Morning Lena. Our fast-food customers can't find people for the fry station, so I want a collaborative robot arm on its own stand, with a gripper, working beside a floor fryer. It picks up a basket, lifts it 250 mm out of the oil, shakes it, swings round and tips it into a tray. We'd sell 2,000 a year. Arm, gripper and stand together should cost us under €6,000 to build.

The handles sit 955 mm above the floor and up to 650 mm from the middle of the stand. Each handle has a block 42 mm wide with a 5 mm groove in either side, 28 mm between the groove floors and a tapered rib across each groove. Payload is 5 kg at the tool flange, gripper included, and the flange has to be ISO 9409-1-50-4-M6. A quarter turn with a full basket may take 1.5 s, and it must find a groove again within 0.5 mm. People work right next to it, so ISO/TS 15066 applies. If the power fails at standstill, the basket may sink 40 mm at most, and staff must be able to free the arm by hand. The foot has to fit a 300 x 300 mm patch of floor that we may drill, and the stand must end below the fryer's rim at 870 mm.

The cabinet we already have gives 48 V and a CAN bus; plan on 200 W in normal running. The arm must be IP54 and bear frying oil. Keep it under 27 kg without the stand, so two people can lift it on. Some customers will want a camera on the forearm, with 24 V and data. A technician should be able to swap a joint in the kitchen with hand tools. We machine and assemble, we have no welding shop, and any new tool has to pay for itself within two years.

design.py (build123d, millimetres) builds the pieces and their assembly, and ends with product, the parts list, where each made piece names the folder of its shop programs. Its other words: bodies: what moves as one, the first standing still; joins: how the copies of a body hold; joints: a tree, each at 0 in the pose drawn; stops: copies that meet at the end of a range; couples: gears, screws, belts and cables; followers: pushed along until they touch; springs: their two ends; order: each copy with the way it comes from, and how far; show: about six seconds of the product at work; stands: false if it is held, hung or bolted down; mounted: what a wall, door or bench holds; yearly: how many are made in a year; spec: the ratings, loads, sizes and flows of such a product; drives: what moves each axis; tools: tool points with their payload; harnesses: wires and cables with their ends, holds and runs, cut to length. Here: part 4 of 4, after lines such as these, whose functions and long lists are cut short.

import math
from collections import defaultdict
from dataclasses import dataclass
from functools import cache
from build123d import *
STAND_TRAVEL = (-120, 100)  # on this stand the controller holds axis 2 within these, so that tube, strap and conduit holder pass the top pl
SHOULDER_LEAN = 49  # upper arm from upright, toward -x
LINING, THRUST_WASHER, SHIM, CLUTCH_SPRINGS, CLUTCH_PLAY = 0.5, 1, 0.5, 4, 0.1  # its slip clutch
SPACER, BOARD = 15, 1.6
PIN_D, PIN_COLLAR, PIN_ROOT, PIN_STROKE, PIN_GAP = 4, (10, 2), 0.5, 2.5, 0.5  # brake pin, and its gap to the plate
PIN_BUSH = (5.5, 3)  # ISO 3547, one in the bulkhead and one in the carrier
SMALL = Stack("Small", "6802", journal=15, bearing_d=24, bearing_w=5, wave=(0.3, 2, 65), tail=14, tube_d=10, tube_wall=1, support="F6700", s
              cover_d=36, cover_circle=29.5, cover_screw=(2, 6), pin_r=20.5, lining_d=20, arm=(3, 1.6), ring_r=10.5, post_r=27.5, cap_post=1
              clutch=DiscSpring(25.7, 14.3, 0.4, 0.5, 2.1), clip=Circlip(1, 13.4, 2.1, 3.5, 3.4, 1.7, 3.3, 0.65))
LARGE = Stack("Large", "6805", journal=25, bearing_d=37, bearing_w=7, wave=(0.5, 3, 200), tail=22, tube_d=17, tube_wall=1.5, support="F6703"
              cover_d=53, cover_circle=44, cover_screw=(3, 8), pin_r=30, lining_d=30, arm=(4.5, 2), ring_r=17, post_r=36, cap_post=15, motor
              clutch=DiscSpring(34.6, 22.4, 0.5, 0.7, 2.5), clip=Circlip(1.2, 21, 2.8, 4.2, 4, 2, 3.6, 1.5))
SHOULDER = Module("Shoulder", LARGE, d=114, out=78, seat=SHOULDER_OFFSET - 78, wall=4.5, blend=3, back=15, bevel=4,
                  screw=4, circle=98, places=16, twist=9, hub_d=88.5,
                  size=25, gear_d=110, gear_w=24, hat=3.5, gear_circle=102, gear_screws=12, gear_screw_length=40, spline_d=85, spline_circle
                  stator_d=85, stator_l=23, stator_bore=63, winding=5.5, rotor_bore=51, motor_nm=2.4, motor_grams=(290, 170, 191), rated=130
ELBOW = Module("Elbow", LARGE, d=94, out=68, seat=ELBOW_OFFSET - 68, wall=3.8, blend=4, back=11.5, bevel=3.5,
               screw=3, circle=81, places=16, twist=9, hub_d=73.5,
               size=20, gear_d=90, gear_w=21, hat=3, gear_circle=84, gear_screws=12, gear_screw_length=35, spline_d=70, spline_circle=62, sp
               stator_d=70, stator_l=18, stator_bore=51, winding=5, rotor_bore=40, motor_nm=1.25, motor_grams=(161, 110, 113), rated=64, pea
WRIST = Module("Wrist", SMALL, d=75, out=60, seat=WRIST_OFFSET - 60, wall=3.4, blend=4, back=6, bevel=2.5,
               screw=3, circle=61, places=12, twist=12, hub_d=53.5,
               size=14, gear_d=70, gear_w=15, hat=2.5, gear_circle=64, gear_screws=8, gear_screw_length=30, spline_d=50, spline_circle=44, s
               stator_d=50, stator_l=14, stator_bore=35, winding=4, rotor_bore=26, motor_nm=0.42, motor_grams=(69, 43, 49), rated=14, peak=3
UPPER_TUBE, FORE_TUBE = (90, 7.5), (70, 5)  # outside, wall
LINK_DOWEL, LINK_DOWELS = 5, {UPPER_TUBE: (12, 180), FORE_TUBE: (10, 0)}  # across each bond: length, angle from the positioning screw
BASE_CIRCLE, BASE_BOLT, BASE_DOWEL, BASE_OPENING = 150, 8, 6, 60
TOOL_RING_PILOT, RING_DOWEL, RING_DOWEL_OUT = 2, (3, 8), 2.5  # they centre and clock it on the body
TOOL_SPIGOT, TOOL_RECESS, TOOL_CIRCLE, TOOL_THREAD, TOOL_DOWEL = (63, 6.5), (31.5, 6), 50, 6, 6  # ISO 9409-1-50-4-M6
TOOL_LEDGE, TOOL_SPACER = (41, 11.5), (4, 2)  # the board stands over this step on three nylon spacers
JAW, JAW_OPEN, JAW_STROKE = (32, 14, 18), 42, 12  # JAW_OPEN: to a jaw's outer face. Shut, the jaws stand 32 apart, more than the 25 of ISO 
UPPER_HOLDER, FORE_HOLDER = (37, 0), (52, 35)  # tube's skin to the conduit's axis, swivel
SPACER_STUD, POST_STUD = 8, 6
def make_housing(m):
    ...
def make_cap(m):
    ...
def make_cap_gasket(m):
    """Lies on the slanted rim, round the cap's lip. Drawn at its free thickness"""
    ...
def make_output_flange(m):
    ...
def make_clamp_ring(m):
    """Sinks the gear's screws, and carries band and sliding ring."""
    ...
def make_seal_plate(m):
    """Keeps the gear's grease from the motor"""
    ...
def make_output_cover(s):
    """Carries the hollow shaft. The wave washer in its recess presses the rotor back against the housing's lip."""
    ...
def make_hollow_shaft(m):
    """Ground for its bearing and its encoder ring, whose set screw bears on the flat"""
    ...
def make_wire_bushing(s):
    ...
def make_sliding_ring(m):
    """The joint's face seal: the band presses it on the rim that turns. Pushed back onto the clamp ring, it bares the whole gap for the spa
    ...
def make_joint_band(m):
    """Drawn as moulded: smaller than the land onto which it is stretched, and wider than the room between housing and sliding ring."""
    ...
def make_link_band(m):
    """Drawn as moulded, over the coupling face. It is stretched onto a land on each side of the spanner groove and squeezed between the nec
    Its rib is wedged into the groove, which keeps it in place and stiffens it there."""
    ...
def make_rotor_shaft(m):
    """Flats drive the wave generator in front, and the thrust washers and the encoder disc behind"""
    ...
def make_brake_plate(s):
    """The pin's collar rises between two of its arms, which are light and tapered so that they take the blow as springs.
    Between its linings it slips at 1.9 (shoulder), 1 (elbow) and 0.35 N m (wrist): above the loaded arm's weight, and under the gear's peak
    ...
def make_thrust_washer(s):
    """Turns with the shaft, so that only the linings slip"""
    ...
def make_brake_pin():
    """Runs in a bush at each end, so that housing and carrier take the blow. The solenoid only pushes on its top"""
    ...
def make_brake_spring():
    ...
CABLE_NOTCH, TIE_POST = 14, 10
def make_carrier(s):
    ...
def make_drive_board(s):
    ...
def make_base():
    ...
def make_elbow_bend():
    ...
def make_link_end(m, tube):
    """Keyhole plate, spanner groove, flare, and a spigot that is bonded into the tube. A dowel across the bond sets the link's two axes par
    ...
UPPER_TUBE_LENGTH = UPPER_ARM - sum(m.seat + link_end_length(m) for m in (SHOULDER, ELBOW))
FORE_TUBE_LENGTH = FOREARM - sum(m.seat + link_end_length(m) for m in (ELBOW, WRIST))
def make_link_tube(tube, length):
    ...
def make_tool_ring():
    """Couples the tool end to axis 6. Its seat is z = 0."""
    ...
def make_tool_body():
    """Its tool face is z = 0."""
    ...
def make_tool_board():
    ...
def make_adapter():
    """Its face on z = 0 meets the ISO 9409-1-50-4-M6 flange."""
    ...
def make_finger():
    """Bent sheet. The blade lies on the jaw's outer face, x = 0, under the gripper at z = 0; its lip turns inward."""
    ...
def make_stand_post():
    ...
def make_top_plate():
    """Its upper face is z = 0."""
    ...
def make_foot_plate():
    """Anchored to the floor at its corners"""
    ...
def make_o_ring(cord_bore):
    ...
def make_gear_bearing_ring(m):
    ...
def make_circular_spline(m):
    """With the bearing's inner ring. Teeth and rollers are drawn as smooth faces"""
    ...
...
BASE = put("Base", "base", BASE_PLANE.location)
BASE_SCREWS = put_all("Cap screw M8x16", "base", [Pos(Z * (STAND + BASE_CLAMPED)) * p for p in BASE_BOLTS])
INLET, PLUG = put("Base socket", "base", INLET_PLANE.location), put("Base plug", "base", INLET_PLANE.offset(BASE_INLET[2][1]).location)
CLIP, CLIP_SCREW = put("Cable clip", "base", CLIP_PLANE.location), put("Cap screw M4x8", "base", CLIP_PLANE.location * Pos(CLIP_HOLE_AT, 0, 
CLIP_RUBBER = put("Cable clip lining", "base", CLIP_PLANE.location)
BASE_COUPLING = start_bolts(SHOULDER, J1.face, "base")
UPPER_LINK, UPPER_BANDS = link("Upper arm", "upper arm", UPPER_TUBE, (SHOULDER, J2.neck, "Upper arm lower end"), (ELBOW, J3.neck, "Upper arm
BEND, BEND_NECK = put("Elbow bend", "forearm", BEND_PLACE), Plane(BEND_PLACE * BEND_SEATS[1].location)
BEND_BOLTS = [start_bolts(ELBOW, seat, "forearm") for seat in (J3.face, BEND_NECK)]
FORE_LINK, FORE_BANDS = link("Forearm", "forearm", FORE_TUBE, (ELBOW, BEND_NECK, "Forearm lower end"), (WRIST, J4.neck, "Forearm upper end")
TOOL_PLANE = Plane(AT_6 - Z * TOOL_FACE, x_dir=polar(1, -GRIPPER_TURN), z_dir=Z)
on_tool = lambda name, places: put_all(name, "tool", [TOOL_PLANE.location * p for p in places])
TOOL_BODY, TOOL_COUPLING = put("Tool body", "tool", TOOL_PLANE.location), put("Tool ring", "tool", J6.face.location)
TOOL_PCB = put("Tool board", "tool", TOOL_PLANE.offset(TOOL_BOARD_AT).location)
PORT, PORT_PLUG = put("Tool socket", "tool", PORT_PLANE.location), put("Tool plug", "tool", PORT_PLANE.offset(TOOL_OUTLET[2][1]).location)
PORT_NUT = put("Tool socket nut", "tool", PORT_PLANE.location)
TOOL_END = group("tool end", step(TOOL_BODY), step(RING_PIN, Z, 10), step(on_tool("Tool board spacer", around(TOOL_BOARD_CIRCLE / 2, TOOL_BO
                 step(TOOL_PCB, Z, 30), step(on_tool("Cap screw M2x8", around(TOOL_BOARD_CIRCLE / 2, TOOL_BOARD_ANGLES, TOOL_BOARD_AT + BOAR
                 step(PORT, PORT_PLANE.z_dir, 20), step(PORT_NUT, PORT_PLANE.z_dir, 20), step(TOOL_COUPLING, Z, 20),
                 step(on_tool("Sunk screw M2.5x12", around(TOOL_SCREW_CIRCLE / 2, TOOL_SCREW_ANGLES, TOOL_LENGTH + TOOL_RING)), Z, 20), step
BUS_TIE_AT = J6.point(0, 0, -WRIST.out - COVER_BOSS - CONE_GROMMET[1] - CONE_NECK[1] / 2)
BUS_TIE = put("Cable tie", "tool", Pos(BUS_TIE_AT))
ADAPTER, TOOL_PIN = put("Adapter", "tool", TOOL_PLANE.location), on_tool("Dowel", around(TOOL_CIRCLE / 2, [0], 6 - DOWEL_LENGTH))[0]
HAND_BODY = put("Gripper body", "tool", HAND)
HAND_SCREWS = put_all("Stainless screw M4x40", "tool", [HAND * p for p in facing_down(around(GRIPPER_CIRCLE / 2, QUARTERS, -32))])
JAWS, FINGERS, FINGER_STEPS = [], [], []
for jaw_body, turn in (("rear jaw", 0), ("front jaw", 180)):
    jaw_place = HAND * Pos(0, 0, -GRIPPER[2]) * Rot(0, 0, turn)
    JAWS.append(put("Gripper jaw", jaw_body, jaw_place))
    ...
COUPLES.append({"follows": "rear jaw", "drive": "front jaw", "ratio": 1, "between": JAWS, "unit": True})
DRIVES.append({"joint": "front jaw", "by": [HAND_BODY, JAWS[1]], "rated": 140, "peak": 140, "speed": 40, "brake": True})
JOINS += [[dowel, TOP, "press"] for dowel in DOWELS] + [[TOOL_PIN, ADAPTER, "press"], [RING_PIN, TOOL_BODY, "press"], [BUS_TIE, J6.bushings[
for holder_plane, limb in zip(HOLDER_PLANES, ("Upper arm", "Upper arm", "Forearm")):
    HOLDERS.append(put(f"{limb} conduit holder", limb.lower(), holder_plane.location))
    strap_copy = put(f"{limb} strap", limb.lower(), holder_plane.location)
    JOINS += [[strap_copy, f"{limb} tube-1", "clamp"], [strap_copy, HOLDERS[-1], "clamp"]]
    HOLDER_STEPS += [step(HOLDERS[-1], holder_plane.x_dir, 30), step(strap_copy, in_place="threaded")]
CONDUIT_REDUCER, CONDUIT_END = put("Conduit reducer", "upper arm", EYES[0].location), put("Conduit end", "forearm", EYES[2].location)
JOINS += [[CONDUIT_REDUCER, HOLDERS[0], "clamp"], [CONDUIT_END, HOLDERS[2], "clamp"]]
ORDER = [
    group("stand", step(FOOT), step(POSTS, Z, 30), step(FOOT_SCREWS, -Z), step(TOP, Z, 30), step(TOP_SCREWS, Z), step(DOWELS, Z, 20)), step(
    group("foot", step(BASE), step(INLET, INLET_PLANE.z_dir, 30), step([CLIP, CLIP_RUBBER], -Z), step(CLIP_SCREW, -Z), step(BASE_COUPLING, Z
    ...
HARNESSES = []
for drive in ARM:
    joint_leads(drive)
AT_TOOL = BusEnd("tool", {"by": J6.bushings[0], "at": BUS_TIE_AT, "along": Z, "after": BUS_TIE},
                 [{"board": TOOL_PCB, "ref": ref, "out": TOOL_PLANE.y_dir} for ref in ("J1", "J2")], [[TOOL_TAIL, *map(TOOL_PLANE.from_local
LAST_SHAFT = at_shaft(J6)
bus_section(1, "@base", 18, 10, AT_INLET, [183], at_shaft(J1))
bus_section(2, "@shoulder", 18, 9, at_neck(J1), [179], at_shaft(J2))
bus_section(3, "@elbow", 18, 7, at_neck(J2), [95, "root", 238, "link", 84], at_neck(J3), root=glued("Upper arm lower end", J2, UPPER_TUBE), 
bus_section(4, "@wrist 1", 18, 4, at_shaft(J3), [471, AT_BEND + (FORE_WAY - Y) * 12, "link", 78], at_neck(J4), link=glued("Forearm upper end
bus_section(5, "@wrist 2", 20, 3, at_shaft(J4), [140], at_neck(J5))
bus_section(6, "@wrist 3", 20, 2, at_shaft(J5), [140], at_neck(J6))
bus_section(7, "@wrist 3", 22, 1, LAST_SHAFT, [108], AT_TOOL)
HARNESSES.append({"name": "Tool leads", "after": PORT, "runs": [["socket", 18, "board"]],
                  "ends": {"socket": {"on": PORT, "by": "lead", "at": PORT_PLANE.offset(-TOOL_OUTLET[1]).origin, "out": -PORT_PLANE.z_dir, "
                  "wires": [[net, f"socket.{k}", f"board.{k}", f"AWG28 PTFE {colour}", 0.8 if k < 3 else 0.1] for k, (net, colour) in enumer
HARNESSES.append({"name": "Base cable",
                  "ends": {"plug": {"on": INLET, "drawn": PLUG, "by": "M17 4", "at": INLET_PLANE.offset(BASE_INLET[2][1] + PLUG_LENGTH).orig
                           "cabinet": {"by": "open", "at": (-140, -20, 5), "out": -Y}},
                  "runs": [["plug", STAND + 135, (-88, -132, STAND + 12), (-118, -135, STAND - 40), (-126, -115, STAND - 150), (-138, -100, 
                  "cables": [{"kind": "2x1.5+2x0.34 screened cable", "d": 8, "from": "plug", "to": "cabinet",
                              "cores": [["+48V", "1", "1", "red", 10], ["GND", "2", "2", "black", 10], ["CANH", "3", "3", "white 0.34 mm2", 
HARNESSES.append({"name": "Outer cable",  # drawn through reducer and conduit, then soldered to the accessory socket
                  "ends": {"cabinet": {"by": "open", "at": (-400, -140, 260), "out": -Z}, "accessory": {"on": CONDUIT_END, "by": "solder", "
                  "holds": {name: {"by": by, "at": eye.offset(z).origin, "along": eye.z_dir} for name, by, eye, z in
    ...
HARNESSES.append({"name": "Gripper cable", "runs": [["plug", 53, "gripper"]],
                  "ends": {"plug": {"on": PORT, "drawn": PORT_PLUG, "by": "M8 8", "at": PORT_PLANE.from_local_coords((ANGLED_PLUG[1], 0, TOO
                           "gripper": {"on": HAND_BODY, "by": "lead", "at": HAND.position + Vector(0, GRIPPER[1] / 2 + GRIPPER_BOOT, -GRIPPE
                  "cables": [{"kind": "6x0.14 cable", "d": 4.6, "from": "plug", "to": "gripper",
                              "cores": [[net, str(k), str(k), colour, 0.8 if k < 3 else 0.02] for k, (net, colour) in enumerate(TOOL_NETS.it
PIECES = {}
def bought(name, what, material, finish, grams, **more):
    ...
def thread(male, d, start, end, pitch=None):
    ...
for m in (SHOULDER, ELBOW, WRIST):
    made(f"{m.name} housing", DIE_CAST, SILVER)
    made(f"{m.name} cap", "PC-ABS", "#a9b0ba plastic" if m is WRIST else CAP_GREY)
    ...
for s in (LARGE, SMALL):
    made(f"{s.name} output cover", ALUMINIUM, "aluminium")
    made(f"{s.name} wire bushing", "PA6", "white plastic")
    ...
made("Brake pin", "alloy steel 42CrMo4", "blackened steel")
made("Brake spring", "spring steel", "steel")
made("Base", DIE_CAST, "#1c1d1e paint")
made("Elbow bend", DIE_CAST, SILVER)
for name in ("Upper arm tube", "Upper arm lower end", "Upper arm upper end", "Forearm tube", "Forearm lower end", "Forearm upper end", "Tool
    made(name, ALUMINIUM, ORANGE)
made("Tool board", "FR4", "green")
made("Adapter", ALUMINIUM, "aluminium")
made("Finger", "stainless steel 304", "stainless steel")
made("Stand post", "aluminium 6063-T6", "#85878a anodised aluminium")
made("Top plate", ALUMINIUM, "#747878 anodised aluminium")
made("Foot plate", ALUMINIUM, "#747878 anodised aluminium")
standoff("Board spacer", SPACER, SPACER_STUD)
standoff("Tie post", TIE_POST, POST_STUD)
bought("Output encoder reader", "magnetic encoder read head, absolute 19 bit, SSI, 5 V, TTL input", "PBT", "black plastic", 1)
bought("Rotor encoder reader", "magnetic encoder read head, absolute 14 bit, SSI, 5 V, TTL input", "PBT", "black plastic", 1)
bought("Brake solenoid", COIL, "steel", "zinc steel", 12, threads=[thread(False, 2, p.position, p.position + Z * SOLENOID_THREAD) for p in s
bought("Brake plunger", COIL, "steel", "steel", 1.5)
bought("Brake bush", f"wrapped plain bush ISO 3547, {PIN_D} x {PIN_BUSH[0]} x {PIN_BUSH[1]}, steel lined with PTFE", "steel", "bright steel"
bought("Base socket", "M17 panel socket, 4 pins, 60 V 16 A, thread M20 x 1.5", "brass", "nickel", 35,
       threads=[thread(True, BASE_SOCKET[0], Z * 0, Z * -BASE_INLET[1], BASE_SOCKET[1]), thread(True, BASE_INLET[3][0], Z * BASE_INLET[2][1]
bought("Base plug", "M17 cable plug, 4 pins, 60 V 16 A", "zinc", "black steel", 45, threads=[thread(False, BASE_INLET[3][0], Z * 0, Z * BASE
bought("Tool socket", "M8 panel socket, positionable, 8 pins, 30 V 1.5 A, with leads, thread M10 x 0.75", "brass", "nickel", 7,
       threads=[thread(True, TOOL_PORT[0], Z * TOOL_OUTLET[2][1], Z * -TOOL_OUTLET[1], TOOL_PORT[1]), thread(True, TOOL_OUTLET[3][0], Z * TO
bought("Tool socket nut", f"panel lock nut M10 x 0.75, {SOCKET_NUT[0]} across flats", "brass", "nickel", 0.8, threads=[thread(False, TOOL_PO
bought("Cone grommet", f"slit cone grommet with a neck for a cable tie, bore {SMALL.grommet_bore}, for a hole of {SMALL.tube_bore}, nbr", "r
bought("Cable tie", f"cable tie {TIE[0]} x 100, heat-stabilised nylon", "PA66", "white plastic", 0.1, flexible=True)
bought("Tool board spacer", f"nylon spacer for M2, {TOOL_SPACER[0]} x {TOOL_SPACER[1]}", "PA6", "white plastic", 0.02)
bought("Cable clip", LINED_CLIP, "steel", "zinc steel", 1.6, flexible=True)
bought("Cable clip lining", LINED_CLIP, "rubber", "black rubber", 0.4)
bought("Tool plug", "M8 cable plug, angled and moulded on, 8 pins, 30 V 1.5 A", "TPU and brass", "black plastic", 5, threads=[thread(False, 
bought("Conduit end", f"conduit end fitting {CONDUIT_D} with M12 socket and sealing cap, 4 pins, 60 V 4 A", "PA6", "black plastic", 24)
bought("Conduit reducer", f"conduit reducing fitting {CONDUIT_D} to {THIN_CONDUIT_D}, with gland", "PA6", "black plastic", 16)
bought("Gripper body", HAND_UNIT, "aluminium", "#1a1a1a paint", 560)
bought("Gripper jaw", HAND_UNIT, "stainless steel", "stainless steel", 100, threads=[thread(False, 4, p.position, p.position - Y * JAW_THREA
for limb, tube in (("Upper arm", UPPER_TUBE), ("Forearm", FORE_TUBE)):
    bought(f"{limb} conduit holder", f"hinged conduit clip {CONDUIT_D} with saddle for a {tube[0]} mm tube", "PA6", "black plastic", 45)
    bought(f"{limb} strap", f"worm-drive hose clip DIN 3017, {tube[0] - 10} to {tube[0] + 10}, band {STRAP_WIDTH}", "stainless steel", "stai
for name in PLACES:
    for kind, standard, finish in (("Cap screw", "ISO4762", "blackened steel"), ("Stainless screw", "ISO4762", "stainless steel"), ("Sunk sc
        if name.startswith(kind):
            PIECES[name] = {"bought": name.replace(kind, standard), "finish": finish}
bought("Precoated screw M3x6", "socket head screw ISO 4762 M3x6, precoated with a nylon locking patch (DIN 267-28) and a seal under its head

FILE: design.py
for m in (SHOULDER, WRIST):
    bought(f"Hexagon screw M{m.screw}x{m.bolt_length}", f"hexagon screw with captive washer ISO 10644 M{m.screw}x{m.bolt_length}, class 10.9", "steel", "blackened steel", 0.033 * m.screw**3,
           threads=[thread(True, m.screw, Z * -1, Z * -(m.plate + m.engaged))])
DOWEL_SIZES = {"Dowel": (BASE_DOWEL, DOWEL_LENGTH), "Tool ring dowel": RING_DOWEL, "Upper arm dowel": (LINK_DOWEL, LINK_DOWELS[UPPER_TUBE][0]), "Forearm dowel": (LINK_DOWEL, LINK_DOWELS[FORE_TUBE][0])}
PIECES.update({name: {"bought": "ISO2338 {}x{}".format(*size)} for name, size in DOWEL_SIZES.items()})
PIECES["Set screw"] = {"bought": "ISO4026 M{}x{}".format(*SET_SCREW)}


def copies(name, piece):
    return [place * piece for place in PLACES[name]]


if __name__ == "__main__":
    assembly = Compound(children=[
        *copies("Foot plate", make_foot_plate()),  # Foot plate
        *copies("Stand post", make_stand_post()),  # Stand post
        *copies("Top plate", make_top_plate()),  # Top plate
        *copies("Base", make_base()),  # Base
        *copies("Base socket", make_socket(*BASE_INLET)),  # Base socket
        *copies("Base plug", make_base_plug()),  # Base plug
        *copies("Shoulder housing", make_housing(SHOULDER)),  # Shoulder housing
        *copies("Shoulder cap", make_cap(SHOULDER)),  # Shoulder cap
        *copies("Shoulder cap gasket", make_cap_gasket(SHOULDER)),  # Shoulder cap gasket
        *copies("Shoulder output flange", make_output_flange(SHOULDER)),  # Shoulder output flange
        *copies("Shoulder clamp ring", make_clamp_ring(SHOULDER)),  # Shoulder clamp ring
        *copies("Shoulder seal plate", make_seal_plate(SHOULDER)),  # Shoulder seal plate
        *copies("Shoulder rotor shaft", make_rotor_shaft(SHOULDER)),  # Shoulder rotor shaft
        *copies("Shoulder hollow shaft", make_hollow_shaft(SHOULDER)),  # Shoulder hollow shaft
        *copies("Shoulder sliding ring", make_sliding_ring(SHOULDER)),  # Shoulder sliding ring
        *copies("Shoulder band", make_joint_band(SHOULDER)),  # Shoulder band
        *copies("Shoulder link band", make_link_band(SHOULDER)),  # Shoulder link band
        *copies("Shoulder crossed roller ring", make_gear_bearing_ring(SHOULDER)),  # Shoulder crossed roller ring
        *copies("Shoulder flexspline", make_flexspline(SHOULDER)),  # Shoulder flexspline
        *copies("Shoulder circular spline", make_circular_spline(SHOULDER)),  # Shoulder circular spline
        *copies("Shoulder wave generator", make_wave_generator(SHOULDER)),  # Shoulder wave generator
        *copies("Shoulder flexspline O-ring", make_o_ring(SHOULDER.hat_cord)),  # Shoulder flexspline O-ring
        *copies("Shoulder spline O-ring", make_o_ring(SHOULDER.spline_cord)),  # Shoulder spline O-ring
        *copies("Shoulder stator", make_stator(SHOULDER)),  # Shoulder stator
        *copies("Shoulder windings", make_windings(SHOULDER)),  # Shoulder windings
        *copies("Shoulder rotor", make_rotor(SHOULDER)),  # Shoulder rotor
        *copies("Elbow housing", make_housing(ELBOW)),  # Elbow housing
        *copies("Elbow cap", make_cap(ELBOW)),  # Elbow cap
        *copies("Elbow cap gasket", make_cap_gasket(ELBOW)),  # Elbow cap gasket
        *copies("Elbow output flange", make_output_flange(ELBOW)),  # Elbow output flange
        *copies("Elbow clamp ring", make_clamp_ring(ELBOW)),  # Elbow clamp ring
        *copies("Elbow seal plate", make_seal_plate(ELBOW)),  # Elbow seal plate
        *copies("Elbow rotor shaft", make_rotor_shaft(ELBOW)),  # Elbow rotor shaft
        *copies("Elbow hollow shaft", make_hollow_shaft(ELBOW)),  # Elbow hollow shaft
        *copies("Elbow sliding ring", make_sliding_ring(ELBOW)),  # Elbow sliding ring
        *copies("Elbow band", make_joint_band(ELBOW)),  # Elbow band
        *copies("Elbow link band", make_link_band(ELBOW)),  # Elbow link band
        *copies("Elbow crossed roller ring", make_gear_bearing_ring(ELBOW)),  # Elbow crossed roller ring
        *copies("Elbow flexspline", make_flexspline(ELBOW)),  # Elbow flexspline
        *copies("Elbow circular spline", make_circular_spline(ELBOW)),  # Elbow circular spline
        *copies("Elbow wave generator", make_wave_generator(ELBOW)),  # Elbow wave generator
        *copies("Elbow flexspline O-ring", make_o_ring(ELBOW.hat_cord)),  # Elbow flexspline O-ring
        *copies("Elbow spline O-ring", make_o_ring(ELBOW.spline_cord)),  # Elbow spline O-ring
        *copies("Elbow stator", make_stator(ELBOW)),  # Elbow stator
        *copies("Elbow windings", make_windings(ELBOW)),  # Elbow windings
        *copies("Elbow rotor", make_rotor(ELBOW)),  # Elbow rotor
        *copies("Elbow disc spring", make_disc_springs(ELBOW)),  # Elbow disc spring
        *copies("Wrist housing", make_housing(WRIST)),  # Wrist housing
        *copies("Wrist cap", make_cap(WRIST)),  # Wrist cap
        *copies("Wrist cap gasket", make_cap_gasket(WRIST)),  # Wrist cap gasket
        *copies("Wrist output flange", make_output_flange(WRIST)),  # Wrist output flange
        *copies("Wrist clamp ring", make_clamp_ring(WRIST)),  # Wrist clamp ring
        *copies("Wrist seal plate", make_seal_plate(WRIST)),  # Wrist seal plate
        *copies("Wrist rotor shaft", make_rotor_shaft(WRIST)),  # Wrist rotor shaft
        *copies("Wrist hollow shaft", make_hollow_shaft(WRIST)),  # Wrist hollow shaft
        *copies("Wrist sliding ring", make_sliding_ring(WRIST)),  # Wrist sliding ring
        *copies("Wrist band", make_joint_band(WRIST)),  # Wrist band
        *copies("Wrist link band", make_link_band(WRIST)),  # Wrist link band
        *copies("Wrist crossed roller ring", make_gear_bearing_ring(WRIST)),  # Wrist crossed roller ring
        *copies("Wrist flexspline", make_flexspline(WRIST)),  # Wrist flexspline
        *copies("Wrist circular spline", make_circular_spline(WRIST)),  # Wrist circular spline
        *copies("Wrist wave generator", make_wave_generator(WRIST)),  # Wrist wave generator
        *copies("Wrist flexspline O-ring", make_o_ring(WRIST.hat_cord)),  # Wrist flexspline O-ring
        *copies("Wrist spline O-ring", make_o_ring(WRIST.spline_cord)),  # Wrist spline O-ring
        *copies("Wrist stator", make_stator(WRIST)),  # Wrist stator
        *copies("Wrist windings", make_windings(WRIST)),  # Wrist windings
        *copies("Wrist rotor", make_rotor(WRIST)),  # Wrist rotor
        *copies("Large output cover", make_output_cover(LARGE)),  # Large output cover
        *copies("Large wire bushing", make_wire_bushing(LARGE)),  # Large wire bushing
        *copies("Large brake plate", make_brake_plate(LARGE)),  # Large brake plate
        *copies("Large carrier", make_carrier(LARGE)),  # Large carrier
        *copies("Large support bearing inner ring", make_support_inner(LARGE)),  # Large support bearing inner ring

        *copies("Large support bearing outer ring", make_support_outer(LARGE)),  # Large support bearing outer ring
        *copies("Large grommet", make_grommet(LARGE)),  # Large grommet
        *copies("Large drive board", make_drive_board(LARGE)),  # Large drive board
        *copies("Large bearing inner ring", make_bearing_inner(LARGE)),  # Large bearing inner ring
        *copies("Large bearing outer ring", make_bearing_outer(LARGE)),  # Large bearing outer ring
        *copies("Large wave washer", make_wave_washer(LARGE)),  # Large wave washer
        *copies("Large lip seal", make_lip_seal(LARGE)),  # Large lip seal
        *copies("Large disc spring", make_disc_springs(SHOULDER)),  # Large disc spring
        *copies("Large shim", make_plain_ring(LARGE.tail, LARGE.lining_d, SHIM)),  # Large shim
        *copies("Large thrust washer", make_thrust_washer(LARGE)),  # Large thrust washer
        *copies("Large friction washer", make_plain_ring(LARGE.clutch.bore, LARGE.lining_d, LINING)),  # Large friction washer
        *copies("Large circlip", make_circlip(LARGE)),  # Large circlip
        *copies("Large encoder disc", make_encoder_disc(LARGE)),  # Large encoder disc
        *copies("Large encoder ring", make_encoder_ring(LARGE)),  # Large encoder ring
        *copies("Large cap post", make_standoff(LARGE.cap_post, POST_STUD)),  # Large cap post
        *copies("Large release button", make_release_button(LARGE)),  # Large release button
        *copies("Small output cover", make_output_cover(SMALL)),  # Small output cover
        *copies("Small wire bushing", make_wire_bushing(SMALL)),  # Small wire bushing
        *copies("Small brake plate", make_brake_plate(SMALL)),  # Small brake plate
        *copies("Small carrier", make_carrier(SMALL)),  # Small carrier
        *copies("Small support bearing inner ring", make_support_inner(SMALL)),  # Small support bearing inner ring
        *copies("Small support bearing outer ring", make_support_outer(SMALL)),  # Small support bearing outer ring
        *copies("Small grommet", make_grommet(SMALL)),  # Small grommet
        *copies("Small drive board", make_drive_board(SMALL)),  # Small drive board
        *copies("Small bearing inner ring", make_bearing_inner(SMALL)),  # Small bearing inner ring
        *copies("Small bearing outer ring", make_bearing_outer(SMALL)),  # Small bearing outer ring
        *copies("Small wave washer", make_wave_washer(SMALL)),  # Small wave washer
        *copies("Small lip seal", make_lip_seal(SMALL)),  # Small lip seal
        *copies("Small disc spring", make_disc_springs(WRIST)),  # Small disc spring
        *copies("Small shim", make_plain_ring(SMALL.tail, SMALL.lining_d, SHIM)),  # Small shim
        *copies("Small thrust washer", make_thrust_washer(SMALL)),  # Small thrust washer
        *copies("Small friction washer", make_plain_ring(SMALL.clutch.bore, SMALL.lining_d, LINING)),  # Small friction washer
        *copies("Small circlip", make_circlip(SMALL)),  # Small circlip
        *copies("Small encoder disc", make_encoder_disc(SMALL)),  # Small encoder disc
        *copies("Small encoder ring", make_encoder_ring(SMALL)),  # Small encoder ring
        *copies("Small cap post", make_standoff(SMALL.cap_post, POST_STUD)),  # Small cap post
        *copies("Small release button", make_release_button(SMALL)),  # Small release button
        *copies("Brake pin", make_brake_pin()),  # Brake pin
        *copies("Brake bush", make_plain_ring(PIN_D, *PIN_BUSH)),  # Brake bush
        *copies("Brake spring", make_brake_spring()),  # Brake spring
        *copies("Brake solenoid", make_solenoid()),  # Brake solenoid
        *copies("Brake plunger", make_plunger()),  # Brake plunger
        *copies("Output encoder reader", make_reader(nose=False)),  # Output encoder reader
        *copies("Rotor encoder reader", make_reader(nose=True)),  # Rotor encoder reader
        *copies("Tie post", make_standoff(TIE_POST, POST_STUD)),  # Tie post
        *copies("Board spacer", make_standoff(SPACER, SPACER_STUD)),  # Board spacer
        *copies("Upper arm tube", make_link_tube(UPPER_TUBE, UPPER_TUBE_LENGTH)),  # Upper arm tube
        *copies("Upper arm lower end", make_link_end(SHOULDER, UPPER_TUBE)),  # Upper arm lower end
        *copies("Upper arm upper end", make_link_end(ELBOW, UPPER_TUBE)),  # Upper arm upper end
        *copies("Elbow bend", make_elbow_bend()),  # Elbow bend
        *copies("Forearm tube", make_link_tube(FORE_TUBE, FORE_TUBE_LENGTH)),  # Forearm tube
        *copies("Forearm lower end", make_link_end(ELBOW, FORE_TUBE)),  # Forearm lower end
        *copies("Forearm upper end", make_link_end(WRIST, FORE_TUBE)),  # Forearm upper end
        *copies("Tool ring", make_tool_ring()),  # Tool ring
        *copies("Tool body", make_tool_body()),  # Tool body
        *copies("Tool board", make_tool_board()),  # Tool board
        *copies("Tool socket", make_socket(*TOOL_OUTLET)),  # Tool socket
        *copies("Tool socket nut", make_socket_nut()),  # Tool socket nut
        *copies("Tool board spacer", make_plain_ring(2.2, *TOOL_SPACER)),  # Tool board spacer
        *copies("Tool plug", make_tool_plug()),  # Tool plug
        *copies("Cable clip", make_cable_clip()),  # Cable clip
        *copies("Cable clip lining", make_clip_lining()),  # Cable clip lining
        *copies("Cone grommet", make_cone_grommet(SMALL)),  # Cone grommet
        *copies("Cable tie", make_cable_tie()),  # Cable tie
        *copies("Adapter", make_adapter()),  # Adapter
        *copies("Gripper body", make_gripper_body()),  # Gripper body
        *copies("Gripper jaw", make_gripper_jaw()),  # Gripper jaw
        *copies("Finger", make_finger()),  # Finger
        *copies("Upper arm conduit holder", make_conduit_holder(UPPER_TUBE, UPPER_HOLDER)),  # Upper arm conduit holder
        *copies("Forearm conduit holder", make_conduit_holder(FORE_TUBE, FORE_HOLDER)),  # Forearm conduit holder
        *copies("Upper arm strap", make_strap(UPPER_TUBE)),  # Upper arm strap
        *copies("Forearm strap", make_strap(FORE_TUBE)),  # Forearm strap
        *copies("Conduit end", make_conduit_end()),  # Conduit end
        *copies("Conduit reducer", make_conduit_reducer()),  # Conduit reducer
        *copies("Dowel", make_dowel(*DOWEL_SIZES["Dowel"])),  # Dowel
        *copies("Tool ring dowel", make_dowel(*DOWEL_SIZES["Tool ring dowel"])),  # Tool ring dowel
        *copies("Upper arm dowel", make_dowel(*DOWEL_SIZES["Upper arm dowel"])),  # Upper arm dowel
        *copies("Forearm dowel", make_dowel(*DOWEL_SIZES["Forearm dowel"])),  # Forearm dowel
        *copies("Set screw", make_set_screw()),  # Set screw
        *copies("Cap screw M2x6", make_cap_screw(2, 6)),  # Cap screw M2x6
        *copies("Cap screw M2x8", make_cap_screw(2, 8)),  # Cap screw M2x8
        *copies("Cap screw M3x6", make_cap_screw(3, 6)),  # Cap screw M3x6
        *copies("Cap screw M3x10", make_cap_screw(3, 10)),  # Cap screw M3x10
        *copies("Cap screw M3x12", make_cap_screw(3, 12)),  # Cap screw M3x12
        *copies("Cap screw M3x30", make_cap_screw(3, 30)),  # Cap screw M3x30
        *copies("Cap screw M3x35", make_cap_screw(3, 35)),  # Cap screw M3x35
        *copies("Cap screw M4x8", make_cap_screw(4, 8)),  # Cap screw M4x8
        *copies("Cap screw M4x12", make_cap_screw(4, 12)),  # Cap screw M4x12
        *copies("Cap screw M4x40", make_cap_screw(4, 40)),  # Cap screw M4x40
        *copies("Cap screw M8x16", make_cap_screw(8, 16)),  # Cap screw M8x16
        *copies("Precoated screw M3x6", make_cap_screw(3, 6)),  # Precoated screw M3x6
        *copies("Stainless screw M4x40", make_cap_screw(4, 40)),  # Stainless screw M4x40
        *copies("Stainless screw M6x12", make_cap_screw(6, 12)),  # Stainless screw M6x12
        *copies("Hexagon screw M3x10", make_hex_bolt(3, 10)),  # Hexagon screw M3x10
        *copies("Hexagon screw M4x12", make_hex_bolt(4, 12)),  # Hexagon screw M4x12
        *copies("Sunk screw M2x6", make_sunk_screw(2, 6)),  # Sunk screw M2x6
        *copies("Sunk screw M2.5x12", make_sunk_screw(2.5, 12)),  # Sunk screw M2.5x12
        *copies("Sunk screw M3x8", make_sunk_screw(3, 8)),  # Sunk screw M3x8
        *copies("Sunk screw M4x12", make_sunk_screw(4, 12)),  # Sunk screw M4x12
        *copies("Sunk screw M8x30", make_sunk_screw(8, 30)),  # Sunk screw M8x30
    ])


def station(seconds, base, shoulder, elbow, jaw, tip=0, swing=0, spin=0):
    """A place in the frying cycle. Wrist 1 keeps the gripper upright but for the tip."""
    assert STAND_TRAVEL[0] <= SHOULDER_LEAN + shoulder <= STAND_TRAVEL[1]
    return {"move": {"base": base, "shoulder": shoulder, "elbow": elbow, "wrist 1": shoulder + elbow + tip, "wrist 2": swing, "wrist 3": spin, "front jaw": jaw}, "seconds": seconds}


SHOW = [station(0.8, -16, -46, 17, 0, spin=45),  # over the basket, jaws open
        station(0.4, -16, -51, -5, 0, spin=45),  # down to its handle, 955 above the floor
        station(0.5, -16, -51, -5, JAW_STROKE, spin=45),  # grip
        station(0.5, -16, -47, 31, JAW_STROKE, spin=45),  # lift it by 250, out of the oil
        station(0.25, -16, -46, 23, JAW_STROKE, tip=-8, spin=45),  # shake the oil off
        station(0.25, -16, -47, 31, JAW_STROKE, tip=8, spin=45),
        station(1.1, 80, -50, 20, JAW_STROKE, spin=-45),  # swing to the tray
        station(0.6, 80, -60, 18, JAW_STROKE, swing=65, spin=-45),  # tip it out
        station(0.6, 80, -72, 14, JAW_STROKE, spin=-45),  # set it down
        station(0.5, 80, -72, 14, 0, spin=-45),  # let go
        station(0.9, 0, 0, 0, 0)]

product = {
    "name": "Six-axis collaborative frying arm, 5 kg",
    "yearly": 2000,
    "pieces": PIECES,
    "bodies": BODIES,
    "joins": JOINS,
    "joints": JOINTS,  # the arm's own travel; on this stand the controller narrows that of the shoulder to STAND_TRAVEL
    "stops": STOPS,
    "couples": COUPLES,
    "followers": FOLLOWERS,
    "springs": SPRINGS,
    "drives": DRIVES,
    "tools": [{"on": TOOL_BODY, "at": TOOL_PLANE.origin, "payload_kg": 5}],
    "harnesses": HARNESSES,
    "order": ORDER,
    "show": SHOW,
    "stands": False,
    "mounted": [FOOT],
    "spec": {"grams": 24000 + 1200 + 21100, "volts": 48, "watts": 200, "ip": 54,  # grams: the arm, and estimates for the gripper and the stand
             "mates": [[TOOL_BODY, f"PCD {TOOL_CIRCLE}"]], "loads": [{"on": finger, "newtons": 25, "way": -Z} for finger in FINGERS]},
}
